**Background**
Data centre operators are adding rows of liquid-cooled server racks. Each row needs a floor-standing coolant distribution unit at its end. The unit pumps clean coolant (water with 25% propylene glycol) through the racks and gives their heat to the building's water, and the two liquids must never mix. We expect to sell 300 a year.

**Goals**
- Carry off 650 kW with building water at 20 °C, and supply coolant at 27 °C or cooler, but never below the room's dew point.
- Deliver 1,000 l/min, with at least 200 kPa left for the racks.
- Keep full flow when one pump fails. A pump or a coolant filter must be changeable from the front while the racks run.
- Filter the coolant to 50 micron or finer.
- Catch and report leaks inside the unit.

**Constraints**
- Building water: at most 1,200 l/min and 100 kPa drop, at up to 10 bar.
- The racks' hoses must never see more than 8 bar. The coolant loop holds up to 800 l and warms from 10 to 40 °C.
- Site pipes come from above: four 4 inch grooved ends to AWWA C606, in a centred row 225 mm apart, 130 mm in from the rear face and 2,100 mm above the floor. From the left, seen from the front: water out, coolant supply, coolant return, water in.
- Footprint at most 1,250 mm wide and 1,700 mm deep, knobs included. The left side stands against the racks.
- At most 1,500 kg dry, moved by a truck with forks up to 150 x 50 mm.
- Feed: 400 V, three-phase, 50 Hz, 63 A. Electrical parts open only with a key.
- Indoors, up to 35 °C.
- Factory cost at most €40,000.

The maker is a mid-sized plant builder with machining, sheet metal (press brakes to 1,250 mm), tube and plate work, welding, coating, and electrical assembly. Castings, mouldings, pressings, pumps, valves and controls come from the usual suppliers.

The designer's answer:

**What 650 kW asks of the two loops**

I size for 750 kW, to leave a margin. With a 10 K rise that takes 1,138 l/min of coolant and 1,075 l/min of water. A 4 inch grooved end has a bore of 102.3 mm, so the coolant runs at 0.0190 m³/s / 0.00822 m² = 2.3 m/s. That is acceptable, and the site's pipe size can serve for the unit's main runs.

Coolant returns at 34 °C and leaves at 24 °C, while water goes from 20 to 30 °C. Only 4 K is left between the liquids, so the exchanger must work in counterflow. It has 38 m², which asks for 750,000 / (38 x 4) = 4.9 kW/m²K.

A gasketed plate exchanger could be opened for cleaning. It costs more, though, and needs room to slide its plates apart. The cost limit decides for a brazed 316 one. As it can't be opened, a 500 micron strainer guards its water side.

**Two full pumps, not three halves**

Three half-duty pumps would also survive one failure. But each pump brings two butterfly valves, a check valve, seven couplings, an inverter and a plug, so two full-duty pumps are cheaper. Each gives 1,140 l/min at 4.8 bar from a 15 kW motor.

**Stacking the cabinet**

The ports fix the height at 2,100 mm. A separate electrical column about 400 mm wide would leave 1,250 - 120 - 400 = 730 mm between the posts, even at the widest footprint. Two pump lanes of 375 mm need 750. So the electrical bay goes across the front at the top, from 945 mm up, and the body can stay 1,100 wide and 1,500 deep.

The pumps stand below it, with their motors to the front, and the exchanger stands behind them. Its nozzles are 225 mm apart like the site's pipes, so two risers go straight up to their ports. Incoming water comes down on the right, through the strainer, and crosses to the left behind the exchanger, 220 mm above the floor.

The filters lie flat between pumps and bay. Upright, a housing of about 520 mm plus 463 mm to draw the element would start above the pumps at 515 mm and end near 1,500, inside the bay. Lying down, the three 25 micron elements come out to the front.

**Pipes that come apart**

DN100 PN16 flanges are 220 mm across, which leaves 5 mm between neighbours at the ports. Grooved couplings with two bolts fit, and each lets its joint close up by 3 mm and tilt, which takes up welding error.

A groove is 2.1 mm deep, too much for a 3 mm wall. So the long runs are 316 pipe with 3 mm wall, and short turned ends with 6 mm wall are welded on. That saves stainless steel against thick pipe throughout.

The manifolds are 140 x 3 mm. Their weakest opening is the one for a 114.3 mm branch with a 3 mm wall. There about 125 mm² of wall holds the pressure on 6,340 mm², or 51 MPa at 10 bar.

**Changing a pump beside a running one**

Each pump is bolted to a 10 mm steel sled on HDPE slides in two steel channels. Its valves shut it off, and its own switch-rated plug frees it electrically. Sled and pump weigh about 157 kg, so sliding takes 1,540 N x 0.15 to 0.2 = 230 to 310 N. It travels 450 mm, which brings the lifting eye 130 mm in front of the cabinet for a hoist. The forked tail stays under the channels' flanges, so the pump can't tip out.

**Holding pressure and temperature**

A 35 l vessel with 1.2 bar of gas sits on the suction side. With the pump adding 4.8 bar, the relief valve on the discharge side lifts at 6.9 bar when the suction side is at 2.1. By then the vessel has taken 35 x (1 - 2.2 / 3.1) = 10 l. Coolant swells by about 1.2% from 10 to 40 °C, or 9.6 l in 800 l. A refill pump with its 22 l tank makes up losses. A second relief valve, at 12 bar, guards building water shut in between its valves.

The two-way control valve in the water outlet keeps the supply above the dew point, which is measured in the room air drawn through the bay.

**Keeping the bay cool and shut**

The bay loses about 450 W. At a 12 K rise that takes 450 / (1.2 x 1,005 x 12) = 0.031 m³/s. Two fans stand behind the right door's upper vents and a dust filter behind the lower ones. Gravity shutters stop air from coming back through a stopped fan. The doors close on foam with key-operated quarter-turn latches, and the main switch holds the left door shut while it is on.

**Frame and sheet metal**

Base and inner frame are welded from S235 box sections, plate and angle, and powder coated, with two fork tunnels from side to side. The exchanger stands on a 5 mm deck with 50 mm lips. With 250 kg at mid-span over 980 mm, 600 N m / 7,200 mm³ gives 83 MPa.

At 300 a year, laser cutting, punching and folding need no tools of their own. The doors and bay stay within the brake's 1,250 mm. The corner posts don't, so they are cut from stock angle. The tall panels have their long edges folded over 1,240 mm only.

**Bought parts**

Pumps, exchanger, valves, couplings, strainer, elbows, vessel, filter elements, door furniture and all electrical devices are bought.

**Order of assembly**

1. Weld and coat the base; fit the drip tray.
2. Slide in the pumps; bolt down the exchanger.
3. Couple each manifold to its valves on the bench, then set in suction side, risers, filters and discharge side.
4. Add tank, cocks and sensors.
5. Fit the posts, lower the wired bay between them, and add the top frame.
6. Fit elements and lids; test each loop at 1.5 times its rating, with the relief valves plugged off and the vessel shut off.
7. Hang panels and doors.

**Check against the brief**

- 650 kW at 27 °C or cooler: sized for 750 kW at 24 °C; to be tested, as the exchanger works hard.
- Liquids never mix: not shown. Only single brazed plates part them, and water at 10 bar would push through a crack into the coolant. The maker must give their fatigue life, or the exchanger needs double walls.
- Dew point: to be tested.
- 1,000 l/min with 200 kPa for the racks: the pump gives 1,140 l/min. Exchanger and valves take about 62 of its 480 kPa, so 418 is left for racks, bends and filter elements. To be tested with dirty elements.
- One pump failed: met for flow once the other runs, as either pump gives it all, 1,140 l/min against 1,000. The dip until then is to be tested.
- Filter changed from the front while running: not yet shown. Each has two valves of its own, but the inlet valve's lever lies about 555 mm behind the front face. A trial must show that it can be turned from there, or it needs a rod too.
- Pump changed from the front while running: partly missed. It comes out at the front, but the lever of its suction valve lies about 900 mm behind the front face, so the rear panel must come off too. With the pump overhanging its channels, the pull on the sled rises to an estimated 500 to 700 N near its stops, which takes two people. The valve needs a worm gear with a rod to the front. A trial must show that the pump's couplings can be undone from there too; if not, its inlet, about 750 mm back, needs a joint that plugs in as the sled slides home, with the sled bolted against its thrust. A roller at each channel's mouth must ease the pull.
- 50 micron: met, 25.
- Leaks: catching them is met, reporting them to be tested. Tray and pan lie under the pipework. The strainer's blow-down cock ends 516 mm from the centre line, beyond the tray's edge at 490, so a sloped plate welded inside the tray's lip reaches out to 528 and leads the drips back. Open drains could carry off a slow leak before it wets a sensor, so each has a rim 5 mm high, and the sensors wet at 2 mm. Filled to its rim, the tray holds 0.98 m x 0.95 m x 5 mm = 4.7 l; how soon a slow leak is reported is to be tested.
- Building water: 1,075 l/min, met. Exchanger 46, control valve 19, strainer 9 and hand valves 3 make 77 kPa. Bends and pipe add an estimated 5, so 100 is met with a clean basket; dirt may add 18 before it must be cleaned.
- Building water at 10 bar: met by ratings, with PN16 valves; to be proved by the pressure test.
- 8 bar at the hoses: relief at 6.9; its overshoot is to be tested.
- 800 l loop: not yet met. The vessel takes 10 l against a swell of 9.6, which leaves hardly any reserve of coolant in it when cold. It must give way to a larger one, sized for that reserve and the relief valve's tolerance.
- Ports: met, 225 mm apart, 130 mm in from the rear face and 2,100 mm up.
- Left side against the racks: to be tested. The strainer's basket comes out to the right, but the left pump's suction valve has its lever on the left and must be reached from the rear until it has its rod.
- Footprint: met, about 1,107 x 1,528 mm over screws and knob.
- Mass: met, 1,297 kg.
- Forks: met, tunnels 174 x 59 mm inside.
- Feed: met. One drive draws about 27 A, and two during a changeover about 54.
- Key: partly missed. The bay's doors have key latches. The motors' terminal boxes and shuttered sockets lie behind the lower panel, and an arm reaches the boxes from the sides too. Plain hex screws would let anyone in, so every screw of the side, rear and lower panels has a pin in its socket, and only a hex key bored for that pin turns it. The doors' hinge screws don't have it yet: their plain sockets lie open at the front, so a door can be taken off without its key. They need the same pin, as do the roof's screws above the feed cable. Both keys come with the unit. The right door has no interlock, so the inverters behind it can be live when it is opened, and the feed's terminals are live even with the main switch off. Terminals, main switch, breakers, power supply and inverters are therefore finger-safe to IP20, and the right door's dust filter can be cleaned while the racks run.
- 35 °C room: bay air at about 47 °C; to be tested, once the drives' maker has confirmed their load at that heat.
- Cost: not costed; all parts and work must be priced against the €40,000 before release. The brazed exchanger, two pumps, thin-wall pipe and painted mild steel serve it.

Exchanger, control valve and controller are single. Changing one, or drawing the strainer's basket, stops the cooling.

**A valve too far back**

The model that follows doesn't yet have the changes asked for under the pump's change from the front, under the 800 l loop and under key. All of them hold up its release.

design.py (build123d, millimetres) builds the pieces and their assembly, and ends with product, the parts list, where each made piece names the folder of its shop programs. Its other words: bodies: what moves as one, the first standing still; joins: how the copies of a body hold; joints: a tree, each at 0 in the pose drawn; stops: copies that meet at the end of a range; followers: pushed along until they touch; cables: drawn only; order: each copy with the way it comes from, and how far; show: about six seconds of the product at work; pushed: stays until it is moved on; yearly: how many are made in a year; spec: the ratings, loads, sizes and flows of such a product. Part 1 of 4:

FILE: design.py
"""Floor-standing liquid-to-liquid coolant distribution unit, 750 kW."""

from collections import namedtuple
from itertools import accumulate, pairwise
from math import radians, sin

from build123d import *


W, D, H = 1100, 1500, 2100
STEEL, SKIN, WALL = 5, 1.5, 3  # posts, plates and tapped tubes; panels; other tubes
CLEAR, CLINCH = 5.8, {4: (5.4, 7.9), 5: (6.4, 8.7)}  # clearance hole for M5; hole and body of the clinch nuts
TOOTHED = 0.6  # a toothed washer, as clamped
GAP = 1.5  # beside every panel
SIDES = (-1, 1)

# Posts, base and top frame
POST, POST_END, POST_R = 60, 75, 5.5  # a leg's width, its width at head and foot, the radius between them
LUG, LUG_HOLE = 30, 7.5  # the lugs that carry the panels: height, screw from the post's edge
BASE_LOW, BASE_TOP, RAIL_LOW, RAIL_TOP = 22, 110, 2035, 2095
SILL, BEAM, UPRIGHT, TUNNEL = (40, 80), (40, 60), (40, 40), (180, 65)  # box sections
CORNER_SCREWS, FOOT_Z, HEAD_Z = (20, 62), (48, 93), (2055, 2084)
LIFT_D, LIFT_IN, LIFT_Z = 18, 41, 2070  # open holes in the posts' heads; the unit is lifted by its fork tunnels
POST_HOLE = (30, 210, 20)  # an open hole in the left front post: from the corner, height, diameter
MIDDLE_Z, MIDDLE_SCREW, MIDDLE_FOOT_Z = (78, 2070), 15, 97
TUNNEL_Y, FOOT_L = (-567, 132), 115
FLOOR = 92  # top of the tunnels and cross members
ROOF_BEAM_Y, ROOF_W, ROOF_D = (-125, 465), 1070, 608
ROOF_Y = [ROOF_BEAM_Y[0] + s * (ROOF_D / 2 + 2) for s in SIDES]
ROOF_SCREW = (W / 2 - STEEL - BEAM[0] / 2, 240)
ENTRY, ENTRY_T, ENTRY_AT, ENTRY_SCREWS, GROMMET = (200, 140), 2, (-330, -580), (170, 110), (19, 25, 31)  # power entry plate

# Panels and doors; places on a face are (across from its middle, above the floor)
RETURN = 15  # depth of the folded edges
SIDE_RETURN = 1240  # the long edges of the tall panels are folded over the brake's length only
HOOK, HOOK_NOSE, HEADROOM = (24, 20, 14), 4, 6  # each panel hangs on its upper lugs, and is lifted off them
PANEL_Z, SEAM_Z, PANEL_HOLE = (BASE_TOP + 2, RAIL_LOW - HEADROOM - GAP), 958, 6.6
OPENING = W / 2 - POST
SIDE_W = D / 2 - POST - POST / 2 - 2 * GAP
SIDE_Y = POST / 2 + GAP + SIDE_W / 2
SCREW_Z, LOWER_SCREW_Z = (317, 1828), (317, 822)
STRIP_W = 40
HINGE_Z, HINGE, HINGE_T, HINGE_HOLES = (1116, 1498, 1880), 40, 5, 25
LATCH_X, LATCH_Z, LATCH_HOLE = (-91, 27), (1211, 1861), (20.2, 20.2, 6.5)
PULL, PULL_HOLE, DOOR_PULL, PANEL_PULL = (38, 93), (32, 87), (70, 1498), (70, 1080)  # panel pulls: from the edge
SCREEN, SCREEN_HOLE, SCREEN_AT = (210, 140), (196, 126), (-243, 1498)
ISOLATOR, ISOLATOR_AT, ISOLATOR_HOLES = 64, (-138, 1629), 48
Vents = namedtuple("Vents", "pitch columns rows")
VENT_X, VENT_D, VENT_RISE = 225, 5, sin(radians(60))  # the rise from row to row is in pitches
DOOR_VENT_Z, DOOR_VENTS, LOWER_VENT_Z, LOWER_VENTS = (1166, 1763), Vents(7.5, 44, 22), 710, Vents(10, 32, 32)  # the door's are 40% open
DOOR_Z = (SEAM_Z + GAP, RAIL_LOW - 2)
LEFT_DOOR = ((STRIP_W - OPENING + GAP, -GAP), DOOR_Z)
RIGHT_DOOR = ((GAP, OPENING - GAP), DOOR_Z)
LOWER_PANEL = ((GAP - OPENING, OPENING - GAP), (PANEL_Z[0], DOOR_Z[0] - HEADROOM))

# Electrical bay
BAY_W, BAY_BACK, BAY_Z, BAY_LIP = 984, -470, (945, 2033), 43
BAY_STUD_IN, BAY_STUD_Z = 30, (1000, 1980)
SHELF_FRONT, SHELF_LIP = -731, 25
SHELF_D = BAY_BACK - SKIN - SHELF_FRONT
SHELF_Y = SHELF_FRONT + SHELF_D / 2
MULLION, MULLION_X, KEEPER, KEEPER_X = (64, 16.5, 2.5), -22, (84, 30, 3), sum(LATCH_X) / 2
SEAL, SEAL_X = (16, 1030, 8), -3  # the meeting edges of both doors squeeze it by 2.5
SHELF_SEAL, SHELF_SEAL_Z = (BAY_W - 10, 12, 6), (2028, 963)  # the doors' upper and lower edges squeeze these by 2
CAM_GRIP = D / 2 + SHELF_FRONT + SKIN + MULLION[1] + KEEPER[2]
PLATE, PLATE_T, PLATE_RISE, PLATE_X, PLATE_Z = (380, 900), 2.5, 20, (-265, 250), 1490
PLATE_STUDS = (300, 870)
DIN_Z, DIN_L, DIN_HOLES = (-190, 260), 340, 300  # on the control plate
DEVICES = {  # place along the rail, the rail, size
    "Terminals-1": (-100, 1, (60, 60, 50)), "Control breaker-1": (-10, 1, (36, 85, 70)), "Drive breaker-1": (50, 1, (54, 85, 70)), "Drive breaker-2": (110, 1, (54, 85, 70)),
    "Dew point sensor-1": (-128, 0, (18, 90, 60)), "Controller-1": (-22, 0, (180, 90, 80)), "Power supply-1": (107, 0, (63, 125, 115))}
SWITCH, SWITCH_AT, SWITCH_HOLES = (72, 90, 80), (ISOLATOR_AT[0] - PLATE_X[0], ISOLATOR_AT[1] - PLATE_Z), 110  # the isolator's body, on the control plate
SHAFT_D, SHAFT_PIN, PIN_DEPTH, HUB_D = 8, (4, 22), 14.5, 28  # its shaft ends in a cross pin, which lies in the knob's hub behind the door
INVERTER, INVERTER_X, INVERTER_Z, INVERTER_HOLES = (165, 330, 190), 88, -30, (130, 310)
SHROUD, SHROUD_T, FAN, FAN_T, FAN_HOLES, FAN_X, GUARD_T = (340, 160, 20), 2, 120, 38, 105, 78, 1.6
SHUTTER, SHUTTER_T, SLATS = (88, 108, 40), 1, 3
SLAT = (SHUTTER[0] - 0.4, SHUTTER[1] / SLATS - 1.7, 0.5)
SOCKET, PLUG_NOSE, PLUG = (66, 75), (48, 25), (62, 95)  # under the bay, one for each motor: diameter, length
CLIP_X, CLIP_RISE, CLIPS = 390, 12, [(-1, 1480), (-1, 1070), (1, 1070), (1, 1660)]  # on the doors: side, height
PLUNGER_IN, PLUNGER_Z, PLUNGER_THREAD, PLUNGER_STROKE = (22, 32), 1300, 20, 6  # it locks the hinge strip; from the bay's wall and from the strip
TAB_T, TAB_GAP = 3, 1
BAY_EARTH, DOOR_EARTH = (30, 1010), [(-400, 1010), (440, 1010)]
BAY_STUDS = [(x + i * PLATE_STUDS[0] / 2, PLATE_Z + j * PLATE_STUDS[1] / 2) for x in PLATE_X for i in SIDES for j in SIDES] + [BAY_EARTH]

# Pipework
# Grooved ends to AWWA C606, drawn as the pressure holds them. Each coupling lets its ends close up and tilt, which takes up the spools' tolerance
Pipe = namedtuple("Pipe", "d wall groove groove_w valve lever")  # the wall is that of a grooved end, schedule 40
DN80, DN100 = Pipe(88.9, 5.5, 84.9, 7.9, 96, 120), Pipe(114.3, 6, 110.1, 9.5, 118, 140)
DN125 = Pipe(140, 6, 135.5, 9.5, 0, 0)  # stock tube 140 for pipe 139.7
GROOVE_IN, JOINT, KEY, CLAMP_LUG = 15.9, 3, 6.3, 28  # a groove from its end; the gap between two ends; a coupling's keys, and its bolts beyond the pipe
GASKET, GASKET_ROOM = (25, 8), (25, 7)  # width and height, free and in the coupling
FERRULE, ELBOW, SMALL_ELBOW, CAP, NIPPLE, SPOOL, CHECK, LID = 44, 152, 76, 10, 120, 100, 140, 30
BRANCH, FERRULE_TAPER = SMALL_ELBOW + FERRULE, 12
BRANCH_BLANK, SADDLE_BLANK = 53, 39  # from a manifold's axis to the end of a DN80 or DN100 pipe, before its saddle is cut
HALF_INCH, HALF_INCH_PITCH, HALF_INCH_CORE = 20.955, 1.814, 18.75  # pipe thread Rp 1/2, ISO 7-1
BOSS_D, BOSS_H, BOSS_HOLE, BOSS_SPIGOT, BOSS_THREAD = 30, 22, 25, 2, 17
PITCH = 225  # of the ports and the exchanger's nozzles
PORT_X = WATER_OUT, SUPPLY, RETURN_X, WATER_IN = [PITCH * (k - 1.5) for k in range(4)]
RISER_Y, SENSOR_Z, FLOW_METER_Z, RELIEF_Z, CROSSOVER_Z = 620, 1660, 1520, 620, 220
PORT_VALVE_Z = H - NIPPLE - JOINT - DN100.valve  # the ports end level with the roof
PUMP_X, PUMP_Y, PUMP_BEAM_Y = 200, -95, -300
PUMP_HEIGHT, PUMP_INLET, PUMP_OUTLET, PUMP_FOOT, PUMP_FEET, PUMP_FEET_Y = 160, 100, 200, 18, (254, 210), -440  # IEC 160M feet
PUMP_RAIL, PUMP_RAIL_Y, SLIDE, SLIDE_SCREWS = (70, 30, 6), (-695, -260), (25, 45), 190  # channels, lined with plastic slides
SLED, SLED_Y, SLED_PLAY, SLED_TRAVEL = (360, 10), (-730, 160), 1.5, 450
SLED_FORK, SLED_WINDOW, SLED_WINDOW_Y = (280, 360), (200, 260), -510  # its tail is forked, which lets the pump's drips through to the tray
SLED_LOCK_Y, SLED_STOP_Y, SLED_SCREW_IN = -680, -655, 13  # screws in the channels' upper flanges
PAN_D, PAN_H, PAN_T, PAN_DRAIN = 452, 25, 2, (420, -390)  # the channels stand in a pan, which catches what drips from the filters
PAN_FLOOR = FLOOR + PAN_T
SLED_TOP = PAN_FLOOR + PUMP_RAIL[2] + SLIDE[1] + SLED[1]
PUMP_Z = SLED_TOP + PUMP_HEIGHT
SUCTION_Y, SUCTION_L = PUMP_Y + PUMP_INLET + SPOOL + DN100.valve + 3 * JOINT + BRANCH, 580
MANIFOLD_Z, MANIFOLD_L, OUTLET_Y = PUMP_Z + PUMP_OUTLET + SPOOL + CHECK + DN100.valve + 4 * JOINT + BRANCH, 940, -350
# The filters lie under the bay, with their lids behind the lower front panel
FILTER_X, FILTER_Z = (-390, 0, 390), MANIFOLD_Z - 2 * BRANCH - DN80.valve - 2 * JOINT
SEAT, SEAT_BORE, ELEMENT_D, ELEMENT_L, BAIL, O_RING, O_RING_IN = 25, 83, 100, 440, 23, (78, 3), 10
SHELL_L = ELEMENT_L + BAIL - JOINT - FERRULE
SHELL_Y = PUMP_Y - SMALL_ELBOW - SEAT - SHELL_L / 2
FILTER_DRAIN_Y, FILTER_RAIL_Y, FILTER_VENT_Y = -230, -495, -570
HX, HX_PACK, HX_NOZZLE, HX_PORTS, HX_STAND, HX_FOOT, HX_BOLTS = (385, 985), 270, 45, 825, 25, 10, (430, 210)
HX_X, HX_TOP, HX_REAR = SUPPLY - PITCH / 2, 1405, RISER_Y - ELBOW - FERRULE - JOINT
HX_LOW, HX_FRONT = HX_TOP - HX_PORTS, HX_REAR - HX_PACK - 2 * HX_NOZZLE
HX_Y = (HX_FRONT + HX_REAR) / 2
SADDLE_L, OUTLET_SADDLE_L, FEED_L = RISER_Y - ELBOW - SUCTION_Y, HX_TOP - ELBOW - MANIFOLD_Z, HX_FRONT - JOINT - FERRULE - OUTLET_Y - ELBOW
RISER_TOP, CONTROL_Z = PORT_VALVE_Z - JOINT, PORT_VALVE_Z - JOINT - DN100.valve
STRAINER_Z, STRAINER_L, STRAINER_LEG = 1150, 254, 110
STRAINER_VALVE_Z = STRAINER_Z - JOINT - DN100.valve
RISERS = {  # axis, lower and upper end of the pipe, bosses
    "Water outlet pipe": (WATER_OUT, HX_TOP + ELBOW, CONTROL_Z - JOINT - FERRULE, [SENSOR_Z]),
    "Supply riser": (SUPPLY, HX_LOW + ELBOW, RISER_TOP - FERRULE, [SENSOR_Z, FLOW_METER_Z]),
    "Return riser": (RETURN_X, PUMP_Z + ELBOW, RISER_TOP - FERRULE, [SENSOR_Z]),
    "Water inlet pipe": (WATER_IN, STRAINER_Z + STRAINER_L + JOINT + FERRULE, RISER_TOP - FERRULE, [SENSOR_Z]),
    "Strainer pipe": (WATER_IN, CROSSOVER_Z + ELBOW, STRAINER_VALVE_Z - JOINT - FERRULE, [RELIEF_Z]),
    "Link pipe": (WATER_OUT, CROSSOVER_Z + ELBOW, HX_LOW - ELBOW, []),
}
CROSSOVER_L = WATER_IN - WATER_OUT - 2 * ELBOW
VESSEL_X, VESSEL_D, VESSEL_H, VESSEL_STRAP_Z, SERVICE_VALVE, SENSOR_VALVE = RETURN_X, 250, 780, 1000, 140, 45
STAND, STAND_BAR, STAND_BOLTS = (200, 60), (284, 40), (120, 40)  # the vessel's stand: stem and foot, cross bar, bolts
TANK_AT, TANK_D, TANK_H, TANK_T, TANK_FLOOR, TANK_BOLTS = (375, 290), 220, 600, 2, (230, 3), 196
TANK_PORTS, TANK_DRAIN = ((25, -30), (-45, -40), (-10, 55)), (60, 0)  # pump, level switch, filler
HOSE_Y, HOSE_R, HOSE_RISE, DIP_D, DIP_BORE = 20, 50, 45, 12, 8

# Chassis
UPRIGHT_X, UPRIGHT_TOP, RAIL, FILTER_RAIL, BRACKET, U_BOLT_X = 510, 1920, 40, 50, (90, 190), 455
BRACKET_Y, RAIL_Y, RAIL_Z, PORT_RAIL_Z = PUMP_Y + DN125.d / 2, RISER_Y - DN100.d / 2, (800, 1585), 2028
UPRIGHT_Y = (BRACKET_Y + STEEL + UPRIGHT[0] / 2, RAIL_Y - UPRIGHT[0] / 2)
INSIDE = 2 * UPRIGHT_X - UPRIGHT[0]
DECK_TOP, DECK_D, DECK_LIP = HX_LOW - (HX[1] - HX_PORTS) / 2 - HX_STAND, 400, 50
STRINGER_TOP, FILTER_POST_Y, FILTER_POST_TOP = FLOOR + SILL[1], FILTER_RAIL_Y - 15, FILTER_Z - DN125.d / 2 + 10
TRAY_Y, TRAY_L, TRAY_H, TRAY_PLAY, TRAY_SCREW_Z, TRAY_DRAIN, LEAK_AT = 225, 950, 45, 2, FLOOR + 35, (420, -200), [(440, -120, FLOOR + SKIN), (440, -460, PAN_FLOOR)]
U_BOLT = 10
TRAY_SCREW_Y = (-200, 200)
DRIP_PLATE, DRAIN_RIM = (40, 11, 100), (26, 30, 5)  # the plate's reach, rise and length; the rim's inside, outside and height
STAND_BOLT_AT = [(VESSEL_X + s * STAND_BOLTS[0] / 2, SUCTION_Y - VESSEL_D / 2 - STAND_BOLTS[1]) for s in SIDES]

UP, DOWN = (Align.CENTER, Align.CENTER, Align.MIN), (Align.CENTER, Align.CENTER, Align.MAX)
TO_FRONT, TO_REAR, TO_LEFT, TO_RIGHT, TO_FLOOR = Rot(90, 0, 0), Rot(-90, 0, 0), Rot(0, -90, 0), Rot(0, 90, 0), Rot(180, 0, 0)
SPANS = (W, D, W, D)
FACES = FRONT, RIGHT, REAR, LEFT = [Rot(0, 0, 90 * k) * Pos(0, -SPANS[k - 1] / 2, 0) * TO_FRONT for k in range(4)]


def grid(size, at=(0, 0)):
    """The four corners of a rectangle."""
    return [(at[0] + i * size[0] / 2, at[1] + j * size[1] / 2) for i in SIDES for j in SIDES]


def middle(box):
    return tuple(sum(span) / 2 for span in box)


def extent(box):
    return tuple(high - low for low, high in box)


def holes(face, points, d, depth):
    """Holes that go in at a face."""
    with Locations([face * Pos(*point) for point in points]):
        Cylinder(d / 2, depth, align=DOWN, mode=Mode.SUBTRACT)


def turned(profile):
    """A body of revolution about z, from (radius, z) corners."""
    with BuildPart() as body:
        with BuildSketch(Plane.XZ):
            Polygon(*profile, align=None)
        revolve(axis=Axis.Z)
    return body.part


def hexagon(flats, low, high):
    with BuildPart() as prism:
        with BuildSketch(Plane.XY.offset(low)):
            RegularPolygon(flats / 2, 6, major_radius=False)
        extrude(amount=high - low)
    return prism.part


def box_tube(size, length, wall=WALL):
    """Rectangular hollow section, centred along x."""
    with BuildPart() as tube:
        with BuildSketch(Plane.YZ):
            RectangleRounded(*size, WALL + wall)
            RectangleRounded(size[0] - 2 * wall, size[1] - 2 * wall, WALL, mode=Mode.SUBTRACT)
        extrude(amount=length / 2, both=True)
    return tube.part


def angle_bar(leg, t, length):
    """Equal angle, centred along x, with legs toward +y and +z."""
    with BuildPart() as bar:
        with BuildSketch(Plane.YZ):
            Polygon((0, 0), (leg, 0), (leg, t), (t, t), (t, leg), (0, leg), align=None)
        extrude(amount=length / 2, both=True)
    return bar.part


def folded(line, t, length):
    """Sheet folded along z, inside radius t, from the corners of its middle line."""
    with BuildPart() as sheet:
        with BuildSketch():
            with BuildLine():
                FilletPolyline(*line, radius=1.5 * t)
            trace(line_width=t)
        extrude(amount=length / 2, both=True)
    return sheet.part


def flange(length, depth, t, wing=0):
    """An edge on the x axis, folded toward -z from a sheet that lies toward -y; wings close a box's corners."""
    with BuildPart() as edge:
        with BuildSketch(Plane.YZ):
            with Locations((-2 * t, -2 * t)):
                Circle(2 * t)
                Circle(t, mode=Mode.SUBTRACT)
                Rectangle(2 * t, 2 * t, align=Align.MIN, mode=Mode.INTERSECT)
        extrude(amount=length / 2, both=True)
        with Locations((0, -t / 2, -2 * t)):
            Box(length + 2 * wing, t, depth - 2 * t, align=DOWN)
    return edge.part


def pan(w, h, depth=RETURN, t=SKIN, sides=None):
    """A sheet with its face on z = 0 and its edges folded back: all round, or top, bottom and a length of each side."""
    box = sides is None
    with BuildPart() as sheet:
        with BuildSketch():
            Rectangle(w - 4 * t * box, h - 4 * t)
            if sides:
                with GridLocations(w, 0, 2, 1):
                    Rectangle(4 * t, sides, mode=Mode.SUBTRACT)
                with GridLocations(w, sides + t, 2, 2):
                    Rectangle(6 * t, t, mode=Mode.SUBTRACT)  # bend reliefs
        extrude(amount=-t)
        for turn in (0, 180):
            add(Rot(0, 0, turn) * Pos(0, h / 2) * flange(w - 4 * t * box, depth, t, (t - 0.25) * box))
            if box or sides:
                add(Rot(0, 0, turn + 90) * Pos(0, w / 2) * flange(sides or h - 4 * t, depth, t, (t - 0.25) * box))
    return sheet.part


# Base and chassis
def corner_screws(span, heights):
    return [(s * (span / 2 - inset), z) for s in SIDES for inset in CORNER_SCREWS for z in heights]


def middle_screws(z):
    return [(s * MIDDLE_SCREW, z) for s in SIDES]


def make_base_side():
    with BuildPart() as side:
        with BuildSketch():
            with Locations((0, (BASE_LOW + BASE_TOP) / 2)):
                Rectangle(D - 2 * STEEL, BASE_TOP - BASE_LOW)
            with Locations([(y, FLOOR - TUNNEL[1] / 2) for y in TUNNEL_Y]):
                RectangleRounded(TUNNEL[0] - 2 * WALL, TUNNEL[1] - 2 * WALL, WALL, mode=Mode.SUBTRACT)
        extrude(amount=-STEEL)
        holes(Pos(), corner_screws(D, FOOT_Z) + middle_screws(MIDDLE_FOOT_Z), 5, STEEL)
    return side.part


def make_sill():
    with BuildPart() as sill:
        add(box_tube(SILL, W - 4 * STEEL, STEEL))
        holes(Pos(0, -SILL[0] / 2, SILL[1] / 2 - BASE_TOP) * TO_FRONT, corner_screws(W, FOOT_Z), 5, STEEL)
    return sill.part


def make_fork_tunnel():
    return box_tube(TUNNEL, W - 4 * STEEL)


def make_cross_member():
    return box_tube(BEAM, W - 4 * STEEL)


def make_foot():
    return box_tube(SILL, FOOT_L, STEEL)


def make_stringer():  # carries the filled pipework from sill to sill, past the fork windows
    with BuildPart() as stringer:
        add(box_tube(SILL, D - 2 * STEEL - 2 * SILL[0], STEEL))
        holes(Pos(0, -SILL[0] / 2, -(FLOOR + STRINGER_TOP) / 2) * TO_FRONT, [(-y, TRAY_SCREW_Z) for y in TRAY_SCREW_Y], 5, STEEL)
    return stringer.part


RAIL_L, RAIL_MIDDLE = PUMP_RAIL_Y[1] - PUMP_RAIL_Y[0], sum(PUMP_RAIL_Y) / 2
SLIDE_HOLES = [(k * SLIDE_SCREWS, PUMP_RAIL[2] + (SLIDE[1] - PUMP_RAIL[0]) / 2) for k in (-1, 0, 1)]


def make_pump_pan():
    with BuildPart() as tray:
        add(TO_FLOOR * pan(INSIDE - TRAY_PLAY, PAN_D, PAN_H, PAN_T))  # the corners are seal-welded, but drawn open
        holes(Pos(0, -RAIL_MIDDLE, PAN_T), [PAN_DRAIN], BOSS_HOLE, PAN_T)
    return tray.part

def make_pump_rail():
    """A channel along x, open toward +y; its upper flange holds the sled down when that is drawn out."""
    high, wide, t = PUMP_RAIL
    with BuildPart() as rail:
        with BuildSketch(Plane.YZ):
            Rectangle(wide, high, align=(Align.MIN, Align.CENTER))
            with Locations((t, 0)):
                Rectangle(wide, high - 2 * t, align=(Align.MIN, Align.CENTER), mode=Mode.SUBTRACT)
        extrude(amount=RAIL_L / 2, both=True)
        holes(TO_FRONT, SLIDE_HOLES, 5, t)
        holes(Pos(0, 0, high / 2), [(y - RAIL_MIDDLE, SLED_SCREW_IN) for y in (SLED_LOCK_Y, SLED_STOP_Y)], 8, t)
    return rail.part


def make_opposite_pump_rail():
    return mirror(make_pump_rail(), Plane.YZ)


def make_pump_slide():
    with BuildPart() as slide:
        Box(RAIL_L, *SLIDE)
        holes(Pos(0, -SLIDE[0] / 2) * TO_FRONT, [(x, 0) for x, _ in SLIDE_HOLES], 5.5, SLIDE[0])
    return slide.part

def make_pump_sled():
    """The stop screws run in the notches of its edges; drawn out, it has the pump's lifting eye before the cabinet, and its tail still in the channels."""
    with BuildPart() as sled:
        with BuildSketch() as outline:
            with Locations((0, sum(SLED_Y) / 2)):
                Rectangle(SLED[0], SLED_Y[1] - SLED_Y[0])
            with Locations([(s * SLED[0] / 2, SLED_STOP_Y + SLED_TRAVEL / 2) for s in SIDES]):
                Rectangle(22, SLED_TRAVEL + 10, mode=Mode.SUBTRACT)
            with Locations((0, SLED_Y[1])):
                Polygon((-SLED_FORK[0] / 2, 0), (0, -SLED_FORK[1]), (SLED_FORK[0] / 2, 0), align=None, mode=Mode.SUBTRACT)
            with Locations((0, SLED_WINDOW_Y)):
                Rectangle(*SLED_WINDOW, mode=Mode.SUBTRACT)
            fillet(outline.vertices(), 4)
            with Locations((0, SLED_Y[0] + 32)):
                SlotOverall(220, 30, mode=Mode.SUBTRACT)  # grip
        extrude(amount=-SLED[1])
        holes(Pos(), grid(PUMP_FEET, (0, PUMP_FEET_Y)), 13.5, SLED[1])
    return sled.part


def make_filter_post():
    return box_tube(UPRIGHT, FILTER_POST_TOP - STRINGER_TOP)


def make_upright():
    return box_tube(UPRIGHT, UPRIGHT_TOP - STRINGER_TOP)


def make_side_beam():
    return box_tube(BEAM, UPRIGHT_Y[1] - UPRIGHT_Y[0] - UPRIGHT[0])


def make_deck():
    with BuildPart() as deck:
        add(pan(INSIDE, DECK_D, DECK_LIP, STEEL, sides=0))
        holes(Pos(), grid(HX_BOLTS, (HX_X, 0)), 11, STEEL)
        holes(Pos(0, -HX_Y), grid((TANK_BOLTS, TANK_BOLTS), TANK_AT), 5, STEEL)
        holes(Pos(0, -HX_Y), STAND_BOLT_AT, 11, STEEL)
        holes(Pos(0, -HX_Y), [(VESSEL_X, SUCTION_Y), Vector(TANK_AT) + TANK_DRAIN], 50, STEEL)
    return deck.part


def pipe_rail(leg, length, pipe, axes):
    """An angle with holes for U-bolts."""
    with BuildPart() as rail:
        add(angle_bar(leg, STEEL, length))
        holes(TO_FRONT, [(x + s * (pipe.d + U_BOLT) / 2, leg / 2 + 2) for x in axes for s in SIDES], 12, STEEL)
    return rail.part


def make_riser_rail():
    return pipe_rail(RAIL, INSIDE, DN100, PORT_X)


def make_port_rail():
    """In the top frame; it takes the side load of the site's pipes."""
    return pipe_rail(RAIL, W - 2 * STEEL - 2 * BEAM[0], DN100, PORT_X)


def make_filter_rail():
    return pipe_rail(FILTER_RAIL, INSIDE, DN125, FILTER_X)


def make_manifold_bracket():
    with BuildPart() as bracket:
        with BuildSketch():
            with Locations((UPRIGHT_X + UPRIGHT[0] / 2 - 10 - U_BOLT_X, 0)):
                RectangleRounded(*BRACKET, 8, align=(Align.MAX, Align.CENTER))
            with GridLocations(0, DN125.d + U_BOLT, 1, 2):
                SlotOverall(23, 11, rotation=90, mode=Mode.SUBTRACT)  # the manifold's height is set here
        extrude(amount=STEEL / 2, both=True)
    return bracket.part


def make_vessel_stand():
    rise = VESSEL_STRAP_Z - DECK_TOP
    with BuildPart() as stand:
        with BuildSketch():
            with Locations((0, -2 * STEEL)):
                Rectangle(STAND[0], rise - 2 * STEEL, align=(Align.CENTER, Align.MAX))
            with Locations((0, -rise)):
                Rectangle(*STAND_BAR)
        extrude(amount=-STEEL)
        add(flange(STAND[0], STAND[1], STEEL))
        holes(Pos(), [(s * (VESSEL_D + U_BOLT) / 2, -rise) for s in SIDES], 11, STEEL)
        holes(TO_REAR, [(s * STAND_BOLTS[0] / 2, STAND_BOLTS[1]) for s in SIDES], 11, STEEL)
    return stand.part


def make_drip_tray():
    with BuildPart() as tray:
        add(TO_FLOOR * pan(INSIDE - TRAY_PLAY, TRAY_L, TRAY_H))  # the corners are seal-welded, but drawn open
        holes(Pos(-TRAY_PLAY / 2, -TRAY_Y, SKIN), [TRAY_DRAIN], BOSS_HOLE, SKIN)
        holes(Pos((INSIDE - TRAY_PLAY) / 2, -TRAY_Y) * Rot(0, 0, 90) * TO_FRONT, [(y, TRAY_SCREW_Z - FLOOR) for y in TRAY_SCREW_Y], CLEAR, SKIN)
    return tray.part


def make_drip_plate():
    """Welded inside the tray's lip; it leads the drips of the strainer's cock back over the stringer."""
    return folded([(0, -60), (0, 0), DRIP_PLATE[:2]], SKIN, DRIP_PLATE[2])


def make_drain_rim():
    """It holds water on the floor until that wets the leak sensor."""
    return washer(*DRAIN_RIM)


# Posts and top frame
def post_leg(lugs, taps=(), bores=()):
    """One leg of a corner post, from the corner along +x, with its outer face on z = 0."""
    with BuildPart() as leg:
        with BuildSketch() as outline:
            Rectangle(POST_END, H, align=Align.MIN)
            with Locations((POST, BASE_TOP)):
                Rectangle(POST_END, RAIL_LOW - BASE_TOP, align=Align.MIN, mode=Mode.SUBTRACT)
            with Locations([(POST, z) for z in lugs]):
                Rectangle(POST_END - POST, LUG, align=(Align.MIN, Align.CENTER))
            fillet(outline.vertices().filter_by_position(Axis.X, POST, POST), POST_R)
        extrude(amount=-STEEL)
        with Locations([(POST, z, 0) for z in lugs]):  # the panel lies flush in this rebate
            Box(POST_END - POST, LUG + 4 * POST_R, SKIN, align=(Align.MIN, Align.CENTER, Align.MAX), mode=Mode.SUBTRACT)
        holes(Pos(), [(x, z) for x in CORNER_SCREWS for z in FOOT_Z + HEAD_Z], CLEAR, STEEL)
        holes(Pos(), [(POST + LUG_HOLE, z) for z in lugs], CLINCH[5][0], STEEL)
        if taps:
            holes(Pos(), taps, 5, STEEL)
        for x, z, d in bores:
            holes(Pos(), [(x, z)], d, STEEL)
    return leg.part


def post(along_x, along_y):
    """Cut from a stock angle, as the brake is too short to fold it"""
    with BuildPart() as angle:
        add(TO_FRONT * along_x)
        add(mirror(TO_FRONT * along_y, Plane((0, 0, 0), z_dir=(1, -1, 0)), mode=Mode.PRIVATE))
    return angle.part


def hinge_holes(x, heights):
    return [(x, z + s * HINGE_HOLES / 2) for z in heights for s in SIDES]


LIFT = (LIFT_IN, LIFT_Z, LIFT_D)


def make_left_post():
    return post(post_leg(LOWER_SCREW_Z, hinge_holes(POST - HINGE_HOLES / 2, HINGE_Z), [POST_HOLE]), post_leg(SCREW_Z, bores=[LIFT]))


def make_right_post():
    return post(post_leg(SCREW_Z), post_leg(LOWER_SCREW_Z, hinge_holes(POST - HINGE_HOLES / 2, HINGE_Z[::2]), [LIFT]))


def make_rear_post():
    leg = post_leg(SCREW_Z, bores=[LIFT])
    return post(leg, leg)


def make_middle_post():
    with BuildPart() as bar:
        with BuildSketch():
            with Locations((0, sum(MIDDLE_Z) / 2)):
                Rectangle(POST, MIDDLE_Z[1] - MIDDLE_Z[0])
            with Locations([(0, z) for z in SCREW_Z]):
                Rectangle(2 * POST_END - POST, LUG)
        extrude(amount=-STEEL)
        with Locations([(s * POST_END / 2, z, 0) for s in SIDES for z in SCREW_Z]):
            Box(POST_END - POST, LUG, SKIN, align=DOWN, mode=Mode.SUBTRACT)
        holes(Pos(), [(s * (POST / 2 + LUG_HOLE), z) for s in SIDES for z in SCREW_Z], CLINCH[5][0], STEEL)
        holes(Pos(), middle_screws(MIDDLE_FOOT_Z) + middle_screws(HEAD_Z[0]), CLEAR, STEEL)
    return bar.part


def top_rail(span, screws=(), roof_screws=()):
    length, outside = span - 2 * STEEL, Pos(0, -BEAM[0] / 2, -(RAIL_LOW + RAIL_TOP) / 2) * TO_FRONT
    with BuildPart() as rail:
        add(box_tube(BEAM, length, STEEL))
        for s in SIDES:
            split(bisect_by=Plane((s * (length - BEAM[0]) / 2, 0, 0), z_dir=(-s, -1, 0)))  # mitres
        holes(outside, corner_screws(span, HEAD_Z) + list(screws), 5, STEEL)
        holes(outside, [(s * (span / 2 - LIFT_IN), LIFT_Z) for s in SIDES], LIFT_D, STEEL)
        for y in roof_screws:
            holes(Pos(0, 0, BEAM[1] / 2), [(y, 0)], 5, STEEL)
    return rail.part


def make_end_rail():
    return top_rail(W)


def make_right_rail():
    return top_rail(D, middle_screws(HEAD_Z[0]), [y + s * ROOF_SCREW[1] for y in ROOF_Y for s in SIDES])


def make_left_rail():
    return mirror(make_right_rail(), Plane.YZ)


def make_roof_beam():
    return box_tube(BEAM, W - 2 * STEEL - 2 * BEAM[0])


# Panels and doors
def windows(points, size, t=SKIN):
    with Locations(points):
        Box(*size, t, align=DOWN, mode=Mode.SUBTRACT)


def vents(points, pitch, columns, rows):
    """Fields of staggered holes; each is let into the sheet as one perforated face."""
    size = ((columns + 1) * pitch, (rows + 1) * VENT_RISE * pitch)
    centres = [((i - columns / 2 + 0.75 - j % 2 / 2) * pitch, (j - (rows - 1) / 2) * VENT_RISE * pitch) for i in range(columns) for j in range(rows)]
    field = Face(Wire.make_rect(*size), [Wire.make_circle(VENT_D / 2, Plane((x, y, 0))) for x, y in centres])
    windows(points, size)
    with Locations(points):
        add(Solid.extrude(field, (0, 0, -SKIN)))


def panel_pulls(w):
    return [(s * (w / 2 - PANEL_PULL[0]), PANEL_PULL[1]) for s in SIDES]


def panel_screws(w, heights=SCREW_Z):
    return [(s * (w / 2 + GAP - LUG_HOLE), z) for s in SIDES for z in heights]


def tall_panel(w):
    with BuildPart() as panel:
        add(pan(w, PANEL_Z[1] - PANEL_Z[0], sides=SIDE_RETURN))
        with Locations((0, -sum(PANEL_Z) / 2)):
            windows(panel_pulls(w), PULL_HOLE)
            holes(Pos(), panel_screws(w), PANEL_HOLE, SKIN)
    return panel.part


def make_side_panel():
    return tall_panel(SIDE_W)


def make_rear_panel():
    return tall_panel(2 * (OPENING - GAP))


def make_lower_panel():
    with BuildPart() as panel:
        add(pan(*extent(LOWER_PANEL), sides=0))
        with Locations(-Vector(middle(LOWER_PANEL))):
            holes(Pos(), panel_screws(extent(LOWER_PANEL)[0], LOWER_SCREW_Z), PANEL_HOLE, SKIN)
            vents([(s * VENT_X, LOWER_VENT_Z) for s in SIDES], *LOWER_VENTS)
    return panel.part


def make_panel_hook():
    """It stands on a lug."""
    high, foot, deep = HOOK
    with BuildPart() as hook:
        with Locations((0, -foot, 0)):
            Box(high, foot - 2 * SKIN, SKIN, align=(Align.CENTER, Align.MIN, Align.MAX))
        add(flange(high, deep, SKIN))
        with Locations((0, -SKIN / 2, -deep)):
            Box(high + 2 * HOOK_NOSE, SKIN, deep - STEEL, align=UP)
    return hook.part


def door(box, side, hinges):
    with BuildPart() as leaf:
        add(pan(*extent(box)))
        with Locations(-Vector(middle(box))):
            holes(Pos(), hinges, CLINCH[5][0], SKIN)
            windows([(side * DOOR_PULL[0], DOOR_PULL[1])], PULL_HOLE)
        with BuildSketch():
            with Locations([Vector(LATCH_X[side > 0], z) - Vector(middle(box)) for z in LATCH_Z]):
                RectangleRounded(*LATCH_HOLE)
        extrude(amount=-SKIN, mode=Mode.SUBTRACT)
    return leaf.part


def make_left_door():
    with BuildPart() as leaf:
        add(door(LEFT_DOOR, -1, hinge_holes(STRIP_W - OPENING + HINGE_HOLES / 2, HINGE_Z)))
        with Locations(-Vector(middle(LEFT_DOOR))):
            windows([SCREEN_AT], SCREEN_HOLE)
            holes(Pos(), [ISOLATOR_AT], HUB_D + 2, SKIN)
            holes(Pos(), grid((ISOLATOR_HOLES, ISOLATOR_HOLES), ISOLATOR_AT), 4.5, SKIN)
    return leaf.part


def make_right_door():
    with BuildPart() as leaf:
        add(door(RIGHT_DOOR, 1, hinge_holes(OPENING - HINGE_HOLES / 2, HINGE_Z[::2])))
        with Locations(-Vector(middle(RIGHT_DOOR))):
            vents([(VENT_X, z) for z in DOOR_VENT_Z], *DOOR_VENTS)
    return leaf.part


def make_hinge_strip():
    with BuildPart() as strip:
        Box(STRIP_W - 2 * GAP, DOOR_Z[1] - DOOR_Z[0], STEEL, align=DOWN)
        for s in SIDES:
            holes(Pos(0, -sum(DOOR_Z) / 2), hinge_holes(s * (STRIP_W - HINGE_HOLES) / 2, HINGE_Z), 5, STEEL)
    return strip.part


ROOF_PULLS = [(s * (ROOF_W / 2 - 140), 0) for s in SIDES]


def make_roof_panel():
    with BuildPart() as roof:
        Box(ROOF_W, ROOF_D, SKIN, align=DOWN)
        holes(Pos(), grid((2 * ROOF_SCREW[0], 2 * ROOF_SCREW[1])), CLEAR, SKIN)
        windows(ROOF_PULLS, PULL_HOLE)
    return roof.part


def make_entry_roof():
    with BuildPart() as roof:
        add(make_roof_panel())
        with Locations((0, -ROOF_Y[0])):
            windows([ENTRY_AT], (ENTRY[0] - 60, ENTRY[1] - 60))
            holes(Pos(), grid(ENTRY_SCREWS, ENTRY_AT), 2.8, SKIN)
    return roof.part


def make_entry_plate():
    with BuildPart() as plate:
        with BuildSketch():
            RectangleRounded(*ENTRY, 5)
            Circle(GROMMET[1] / 2, mode=Mode.SUBTRACT)
        extrude(amount=-ENTRY_T)
        holes(Pos(), grid(ENTRY_SCREWS), 4, ENTRY_T)
    return plate.part


# Electrical bay
def make_bay():
    x, back, front = (BAY_W - SKIN) / 2, -SKIN / 2, STEEL + SKIN / 2 - D / 2 - BAY_BACK
    lip, down = BAY_W / 2 + BAY_LIP, Pos(0, 0, -sum(BAY_Z) / 2)
    with BuildPart() as bay:
        add(folded([(-lip, front), (-x, front), (-x, back), (x, back), (x, front), (lip, front)], SKIN, BAY_Z[1] - BAY_Z[0]))
        holes(down * Pos(0, front - SKIN / 2) * TO_FRONT, [(s * (W / 2 - BAY_STUD_IN), z) for s in SIDES for z in BAY_STUD_Z], 10, SKIN)
        for s in SIDES:  # room for the tips of the hinge screws
            holes(down * Pos(0, front - SKIN / 2) * TO_FRONT, hinge_holes(s * (OPENING + HINGE_HOLES / 2), HINGE_Z), 7, SKIN)
        holes(down * Pos(0, -SKIN) * TO_FRONT, BAY_STUDS, 6, SKIN)
    return bay.part


GLANDS = [(-s * ENTRY_AT[0], ENTRY_AT[1] - SHELF_Y) for s in SIDES]


def make_bay_shelf():
    with BuildPart() as shelf:
        add(pan(BAY_W - 2 * SKIN, SHELF_D, SHELF_LIP))
        holes(Pos(), GLANDS, 32.3, SKIN)
    return shelf.part


def make_mullion():
    return pan(BAY_Z[1] - BAY_Z[0] - 4 * SKIN, *MULLION, sides=0)


def make_keeper():
    """The cams of both doors close behind its ends."""
    with BuildPart() as keeper:
        with BuildSketch():
            RectangleRounded(*KEEPER[:2], 5)
        extrude(amount=-KEEPER[2])
    return keeper.part


def foam_strip(size):
    with BuildPart() as seal:
        Box(*size, align=UP)
    return seal.part


def make_door_seal():
    return foam_strip(SEAL)


def make_shelf_seal():
    return foam_strip(SHELF_SEAL)


def tab(left, right, hole):
    with BuildPart() as plate:
        with Locations((-left, -PLUNGER_IN[1])):
            Box(left + right, PLUNGER_IN[1] + 14, TAB_T, align=(Align.MIN, Align.MIN, Align.MAX))
        holes(Pos(), [(0, 0)], hole, TAB_T)
    return plate.part


def make_bay_tab():
    """Its front edge is the strip's stop; the plunger is set in its wide hole."""
    return tab(PLUNGER_IN[0], 12, 13)


def make_strip_tab():
    return tab(15, 15, 6.2)


def mounting_plate(nuts):
    """A hat section; its face lies on z = 0, its feet on the bay's back."""
    end, knee, face, foot = PLATE[1] / 2, PLATE[1] / 2 - 35, -PLATE_T / 2, PLATE_T / 2 - PLATE_RISE
    with BuildPart() as plate:
        add(Rot(0, 0, 90) * TO_FRONT * folded([(-end, foot), (-knee, foot), (-knee, face), (knee, face), (knee, foot), (end, foot)], PLATE_T, PLATE[0]))
        holes(Pos(), grid(PLATE_STUDS), 6.6, PLATE_RISE)
        holes(Pos(), nuts, CLINCH[5][0], PLATE_T)
    return plate.part


DIN_SCREWS = [(s * DIN_HOLES / 2, z) for z in DIN_Z for s in SIDES]
SWITCH_SCREWS = [(SWITCH_AT[0], SWITCH_AT[1] + s * SWITCH_HOLES / 2) for s in SIDES]

INVERTER_SCREWS = [point for s in SIDES for point in grid(INVERTER_HOLES, (s * INVERTER_X, INVERTER_Z))]
FAN_SCREWS = [point for s in SIDES for point in grid((FAN_HOLES, FAN_HOLES), (s * FAN_X, 0))]


def make_control_plate():
    return mounting_plate(DIN_SCREWS + SWITCH_SCREWS)


def make_drive_plate():
    return mounting_plate(INVERTER_SCREWS)


def make_fan_shroud():
    with BuildPart() as shroud:
        add(pan(*SHROUD, SHROUD_T))
        holes(Pos(), [(s * FAN_X, 0) for s in SIDES], FAN - 4, SHROUD_T)
        holes(Pos(), FAN_SCREWS, CLINCH[4][0], SHROUD_T)
    return shroud.part


# Pipework
def bore(pipe):
    return pipe.d / 2 - WALL


def end_bore(pipe):
    return pipe.d / 2 - pipe.wall


def grooved_end(pipe, face=0, way=1):
    """The outline from a pipe's end to behind its groove."""
    r, floor, far = pipe.d / 2, pipe.groove / 2, GROOVE_IN + pipe.groove_w
    return [(x, face + way * z) for x, z in ((r - 0.5, 0), (r, 0.5), (r, GROOVE_IN), (floor, GROOVE_IN), (floor, far), (r, far))]


def stub(pipe, length):
    return turned([(end_bore(pipe), 0), *grooved_end(pipe), (pipe.d / 2, length), (end_bore(pipe), length)])


def spool(pipe, length):
    return turned([(end_bore(pipe), 0), *grooved_end(pipe), *grooved_end(pipe, length, -1)[::-1], (end_bore(pipe), length)])

def ferrule(pipe):
    """A grooved end, opened out to the wall of the pipe that it is welded to."""
    return turned([(end_bore(pipe), 0), *grooved_end(pipe), (pipe.d / 2, FERRULE), (bore(pipe), FERRULE), (end_bore(pipe), FERRULE - FERRULE_TAPER)])


def make_ferrule():
    return ferrule(DN100)


def make_small_ferrule():
    return ferrule(DN80)


def make_filter_mouth():
    return ferrule(DN125)


def saddled(blank, axis_at):
    """A pipe along z whose end sits on a manifold."""
    with BuildPart() as branch:
        add(blank)
        with Locations(Pos(0, 0, axis_at) * TO_RIGHT):
            Cylinder(DN125.d / 2, DN125.d, mode=Mode.SUBTRACT)
    return branch.part


def make_branch():
    return saddled(stub(DN80, BRANCH - BRANCH_BLANK), BRANCH)


def make_pump_branch():
    return saddled(stub(DN100, BRANCH - SADDLE_BLANK), BRANCH)


def make_port_nipple():
    return spool(DN100, NIPPLE)


def make_pump_spool():
    """It keeps the valves' wake from the impeller; taken out, it frees the pump."""
    return spool(DN100, SPOOL)


def tube(pipe, length, bosses=()):
    """A length of pipe along +z, with holes for bosses toward -y."""
    with BuildPart() as length_of_pipe:
        Cylinder(pipe.d / 2, length, align=UP)
        Cylinder(bore(pipe), length, align=UP, mode=Mode.SUBTRACT)
        for z in bosses:
            holes(Pos(0, -pipe.d / 2, z) * TO_FRONT, [(0, 0)], BOSS_HOLE, BOSS_HOLE)
    return length_of_pipe.part


def riser(name):
    _, low, high, bosses = RISERS[name]
    return tube(DN100, high - low, [z - low for z in bosses])


def make_water_outlet_pipe():
    return riser("Water outlet pipe")


def make_supply_riser():
    return riser("Supply riser")


def make_return_riser():
    return riser("Return riser")


def make_water_inlet_pipe():
    return riser("Water inlet pipe")


def make_strainer_pipe():
    return riser("Strainer pipe")


def make_link_pipe():
    return riser("Link pipe")


def make_crossover():
    return tube(DN100, CROSSOVER_L, [CROSSOVER_L / 2])


def make_feed_pipe():
    return tube(DN100, FEED_L, [FEED_L / 2])


def make_saddle_pipe():
    return saddled(tube(DN100, SADDLE_L - SADDLE_BLANK), SADDLE_L)


def make_outlet_saddle():
    return saddled(tube(DN100, OUTLET_SADDLE_L - SADDLE_BLANK), OUTLET_SADDLE_L)


def manifold(length, openings):
    """Pipe along x; each opening is a place along it, a way and a diameter."""
    with BuildPart() as header:
        add(Pos(-length / 2, 0, 0) * TO_RIGHT * tube(DN125, length))
        for x, way, d in openings:
            with Locations(Pos(x, 0, 0) * way):
                Cylinder(d / 2, DN125.d, align=UP, mode=Mode.SUBTRACT)
    return header.part


SMALL_HOLE, PUMP_HOLE, SADDLE_HOLE = 2 * end_bore(DN80), 2 * end_bore(DN100), 2 * bore(DN100)
LEG_HOLES = [(x, TO_FLOOR, SMALL_HOLE) for x in FILTER_X]
SUCTION_HOLES = [(s * PUMP_X, TO_FRONT, PUMP_HOLE) for s in SIDES] + [(RETURN_X, TO_REAR, SADDLE_HOLE), (VESSEL_X, Rot(), BOSS_HOLE), (PUMP_X, TO_FLOOR, BOSS_HOLE)]
DISCHARGE_HOLES = [(s * PUMP_X, TO_FLOOR, PUMP_HOLE) for s in SIDES] + LEG_HOLES + [(x, Rot(), BOSS_HOLE) for x in (200, 50, 400)]
OUTLET_HOLES = LEG_HOLES + [(SUPPLY, Rot(), SADDLE_HOLE)] + [(x, Rot(), BOSS_HOLE) for x in (250, 400)]
SHELL_HOLES = [(SHELL_Y - OUTLET_Y, Rot(), SMALL_HOLE), (SHELL_Y - FILTER_VENT_Y, Rot(), BOSS_HOLE), (SHELL_Y - FILTER_DRAIN_Y, TO_FLOOR, BOSS_HOLE)]


def make_suction_manifold():
    return manifold(SUCTION_L, SUCTION_HOLES)


def make_discharge_manifold():
    return manifold(MANIFOLD_L, DISCHARGE_HOLES)


def make_outlet_manifold():
    return manifold(MANIFOLD_L, OUTLET_HOLES)


def make_manifold_cap():
    with BuildPart() as cap:
        Cylinder(DN125.d / 2, CAP, align=UP)
        Cylinder(HALF_INCH / 2, CAP, align=UP, mode=Mode.SUBTRACT)
    return cap.part


def make_blind_cap():
    with BuildPart() as cap:
        Cylinder(DN125.d / 2, CAP, align=UP)
    return cap.part


def make_boss():
    spigot, thread, core = BOSS_HOLE / 2 - 0.1, HALF_INCH / 2, HALF_INCH_CORE / 2
    return turned([(core, -BOSS_SPIGOT), (spigot, -BOSS_SPIGOT), (spigot, 0), (BOSS_D / 2, 0), (BOSS_D / 2, BOSS_H - 0.5), (BOSS_D / 2 - 0.5, BOSS_H),
                   (thread, BOSS_H), (thread, BOSS_H - BOSS_THREAD), (core, BOSS_H - BOSS_THREAD)])


def make_filter_shell():
    return manifold(SHELL_L, SHELL_HOLES)


def make_filter_seat():
    """It joins the inlet elbow to the shell; the element's spigot seals in its bore."""
    r, neck = SEAT_BORE / 2, 10
    return turned([(r, 0), (DN80.d / 2, 0), (DN80.d / 2, neck), (DN125.d / 2, neck), (DN125.d / 2, SEAT), (r + 1.5, SEAT), (r, SEAT - 3)])


def make_tank_shell():
    with BuildPart() as shell:
        Cylinder(TANK_D / 2, TANK_H, align=UP)
        Cylinder(TANK_D / 2 - TANK_T, TANK_H, align=UP, mode=Mode.SUBTRACT)
    return shell.part


def make_tank_floor():
    with BuildPart() as floor:
        with BuildSketch():
            RectangleRounded(TANK_FLOOR[0], TANK_FLOOR[0], 10)
        extrude(amount=-TANK_FLOOR[1])
        holes(Pos(), grid((TANK_BOLTS, TANK_BOLTS)), CLEAR, TANK_FLOOR[1])
        holes(Pos(), [TANK_DRAIN], BOSS_HOLE, TANK_FLOOR[1])
    return floor.part


def make_tank_lid():
    with BuildPart() as lid:
        Cylinder(TANK_D / 2, STEEL, align=DOWN)
        holes(Pos(), TANK_PORTS, BOSS_HOLE, STEEL)
    return lid.part


# Bought: screws and nuts
def button_screw(d, length):
    r, h = {3.5: (3.3, 2.9), 4: (4, 3.1), 5: (4.75, 2.75)}[d]
    with BuildPart() as screw:
        add(turned([(0, -length), (d / 2, -length), (d / 2, 0), (r, 0), (r, 0.3 * h), (0.8 * r, 0.7 * h), (0.45 * r, h), (0, h)]))
        add(hexagon(0.6 * d, 0.4 * h, h), mode=Mode.SUBTRACT)
    return screw.part


def make_panel_screw():
    """Only a hex key bored for its pin turns it."""
    with BuildPart() as screw:
        add(button_screw(5, 10))
        with Locations((0, 0, 1)):
            Cylinder(0.6, 1.5, align=UP)
    return screw.part


def make_hinge_screw():
    with BuildPart() as screw:
        add(turned([(0, -10), (2.5, -10), (2.5, -3.1), (5.6, 0), (0, 0)]))
        add(hexagon(3, -2, 0), mode=Mode.SUBTRACT)
    return screw.part


def hex_bolt(d, length, flats, head):
    with BuildPart() as bolt:
        add(hexagon(flats, 0, head))
        Cylinder(d / 2, length, align=DOWN)
    return bolt.part


def hex_nut(d, flats, height, collar=0):
    with BuildPart() as nut:
        add(hexagon(flats, 0, height))
        if collar:
            Cylinder(collar / 2, 1.5, align=UP)
        Cylinder(d / 2, height, align=UP, mode=Mode.SUBTRACT)
    return nut.part


def lock_nut(d, flats, height):
    with BuildPart() as nut:
        add(hex_nut(d, flats, height))
        add(Pos(0, 0, height) * washer(d, flats - 2, 0.3 * d))  # nylon insert
    return nut.part


def washer(inside, outside, t):
    return turned([(inside / 2, 0), (outside / 2, 0), (outside / 2, t), (inside / 2, t)])


def clinch_nut(d):
    hole, body = CLINCH[d]
    return turned([(d / 2, -0.9), (hole / 2, -0.9), (hole / 2, 0), (body / 2, 0), (body / 2, 2), (d / 2, 2)])


def make_weld_stud():
    return turned([(0, 0), (3.75, 0), (3.75, 1), (3, 1), (3, 12), (0, 12)])


def make_clinch_stud():
    return turned([(0, 0), (3, 0), (3, 15.4), (2.4, 16), (0, 16)])


def make_ring_terminal():
    with BuildPart() as terminal:
        Cylinder(6, 1, align=UP)
        with Locations((0, 12, 0)):
            Box(6, 18, 1, align=UP)
        with Locations(Pos(0, 12, 3) * TO_REAR):
            Cylinder(2.8, 10, align=UP)
        Cylinder(3.2, 1, align=UP, mode=Mode.SUBTRACT)
    return terminal.part


def u_bolt(d):
    """Round a pipe along y; its legs point to -z."""
    r, leg = (d + U_BOLT) / 2, d / 2 + 20
    with BuildPart() as bolt:
        with BuildLine(Plane.XZ) as path:
            Line((-r, -leg), (-r, 0))
            ThreePointArc((-r, 0), (0, r), (r, 0))
            Line((r, 0), (r, -leg))
        with BuildSketch(Plane((-r, 0, -leg))):
            Circle(U_BOLT / 2)
        sweep(path=path.wire())
    return bolt.part


# Bought: door furniture
def hinge_leaf(side, knuckles, play):
    with BuildPart() as leaf:
        with BuildSketch():
            with Locations((side * (HINGE / 2 + HINGE_T) / 2, 0)):
                RectangleRounded(HINGE / 2 - HINGE_T - 0.4, HINGE, 3)
        extrude(amount=HINGE_T)
        for y, length in knuckles:
            with Locations((side * HINGE_T * 0.75, y, 0)):
                Box(HINGE_T * 1.5, length, HINGE_T, align=UP)
            with Locations(Pos(0, y, HINGE_T) * TO_FRONT):
                Cylinder(HINGE_T, length)
        with Locations(Pos(0, 0, HINGE_T) * TO_FRONT):
            Cylinder(2 + play, HINGE - 2, mode=Mode.SUBTRACT if play else Mode.ADD)  # pin
        with Locations([(x, y, HINGE_T) for x, y in hinge_holes(side * HINGE_HOLES / 2, [0])]):
            CounterSinkHole(2.7, 5.6, counter_sink_angle=90)
    return leaf.part


def make_fixed_leaf():
    return hinge_leaf(-1, [(-12, 10), (12, 10)], 0)


def make_moving_leaf():
    return hinge_leaf(1, [(0, 13.9)], 0.05)


def make_latch_housing():
    with BuildPart() as housing:
        Cylinder(11, CAM_GRIP - 0.2, align=DOWN)
        Box(20, 20, 2 * CAM_GRIP, mode=Mode.INTERSECT)
        add(turned([(0, 0), (15, 0), (15, 2), (12, 5), (0, 5)]))
        Cylinder(7.55, 3 * CAM_GRIP, mode=Mode.SUBTRACT)
    return housing.part


def make_latch_cam():
    """The cam is screwed to its spindle from behind the door, but drawn in one with it"""
    with BuildPart() as cam:
        with BuildSketch(Plane.XY.offset(-CAM_GRIP)):
            with Locations((10.5, 0)):
                SlotOverall(39, 18)
        extrude(amount=-4)
        chamfer(cam.edges().group_by(Axis.Z)[-1], 7, 3.2, reference=cam.faces().sort_by(Axis.Z)[-1])  # lead-in
        with Locations((0, 0, -CAM_GRIP)):
            Cylinder(7.5, CAM_GRIP + 1, align=UP)
            Cylinder(7.5, 4, align=DOWN)
            Box(8, 8, CAM_GRIP + 5, align=UP)  # square for the key
    return cam.part


def make_pull():
    w, h = PULL_HOLE[0] - 0.2, PULL_HOLE[1] - 0.2
    with BuildPart() as pull:
        with BuildSketch():
            RectangleRounded(*PULL, 2)
        extrude(amount=1.5)
        Box(w, h, RETURN, align=DOWN)
        with BuildSketch(Plane.XZ):
            Polygon((-w / 2 - 0.6, -SKIN), (w / 2 + 0.6, -SKIN), (w / 2, -6), (-w / 2, -6), align=None)  # barbs
        extrude(amount=h / 4, both=True)
        with Locations((0, 0, 1.5)):
            Box(w - 3, h - 3, RETURN, align=DOWN, mode=Mode.SUBTRACT)
    return pull.part


def make_plunger_body():
    with BuildPart() as body:
        add(hexagon(14, 0, 7))
        Cylinder(6, PLUNGER_THREAD, align=DOWN)
        Cylinder(3.03, 2 * PLUNGER_THREAD, mode=Mode.SUBTRACT)
    return body.part


def make_plunger_pin():
    tip = -PLUNGER_THREAD - PLUNGER_STROKE
    return turned([(0, tip), (2.5, tip), (3, tip + 0.5), (3, 7.3), (7.5, 7.3), (7.5, 16), (12.5, 22), (12.5, 27), (7.5, 31.3), (0, 31.3)])
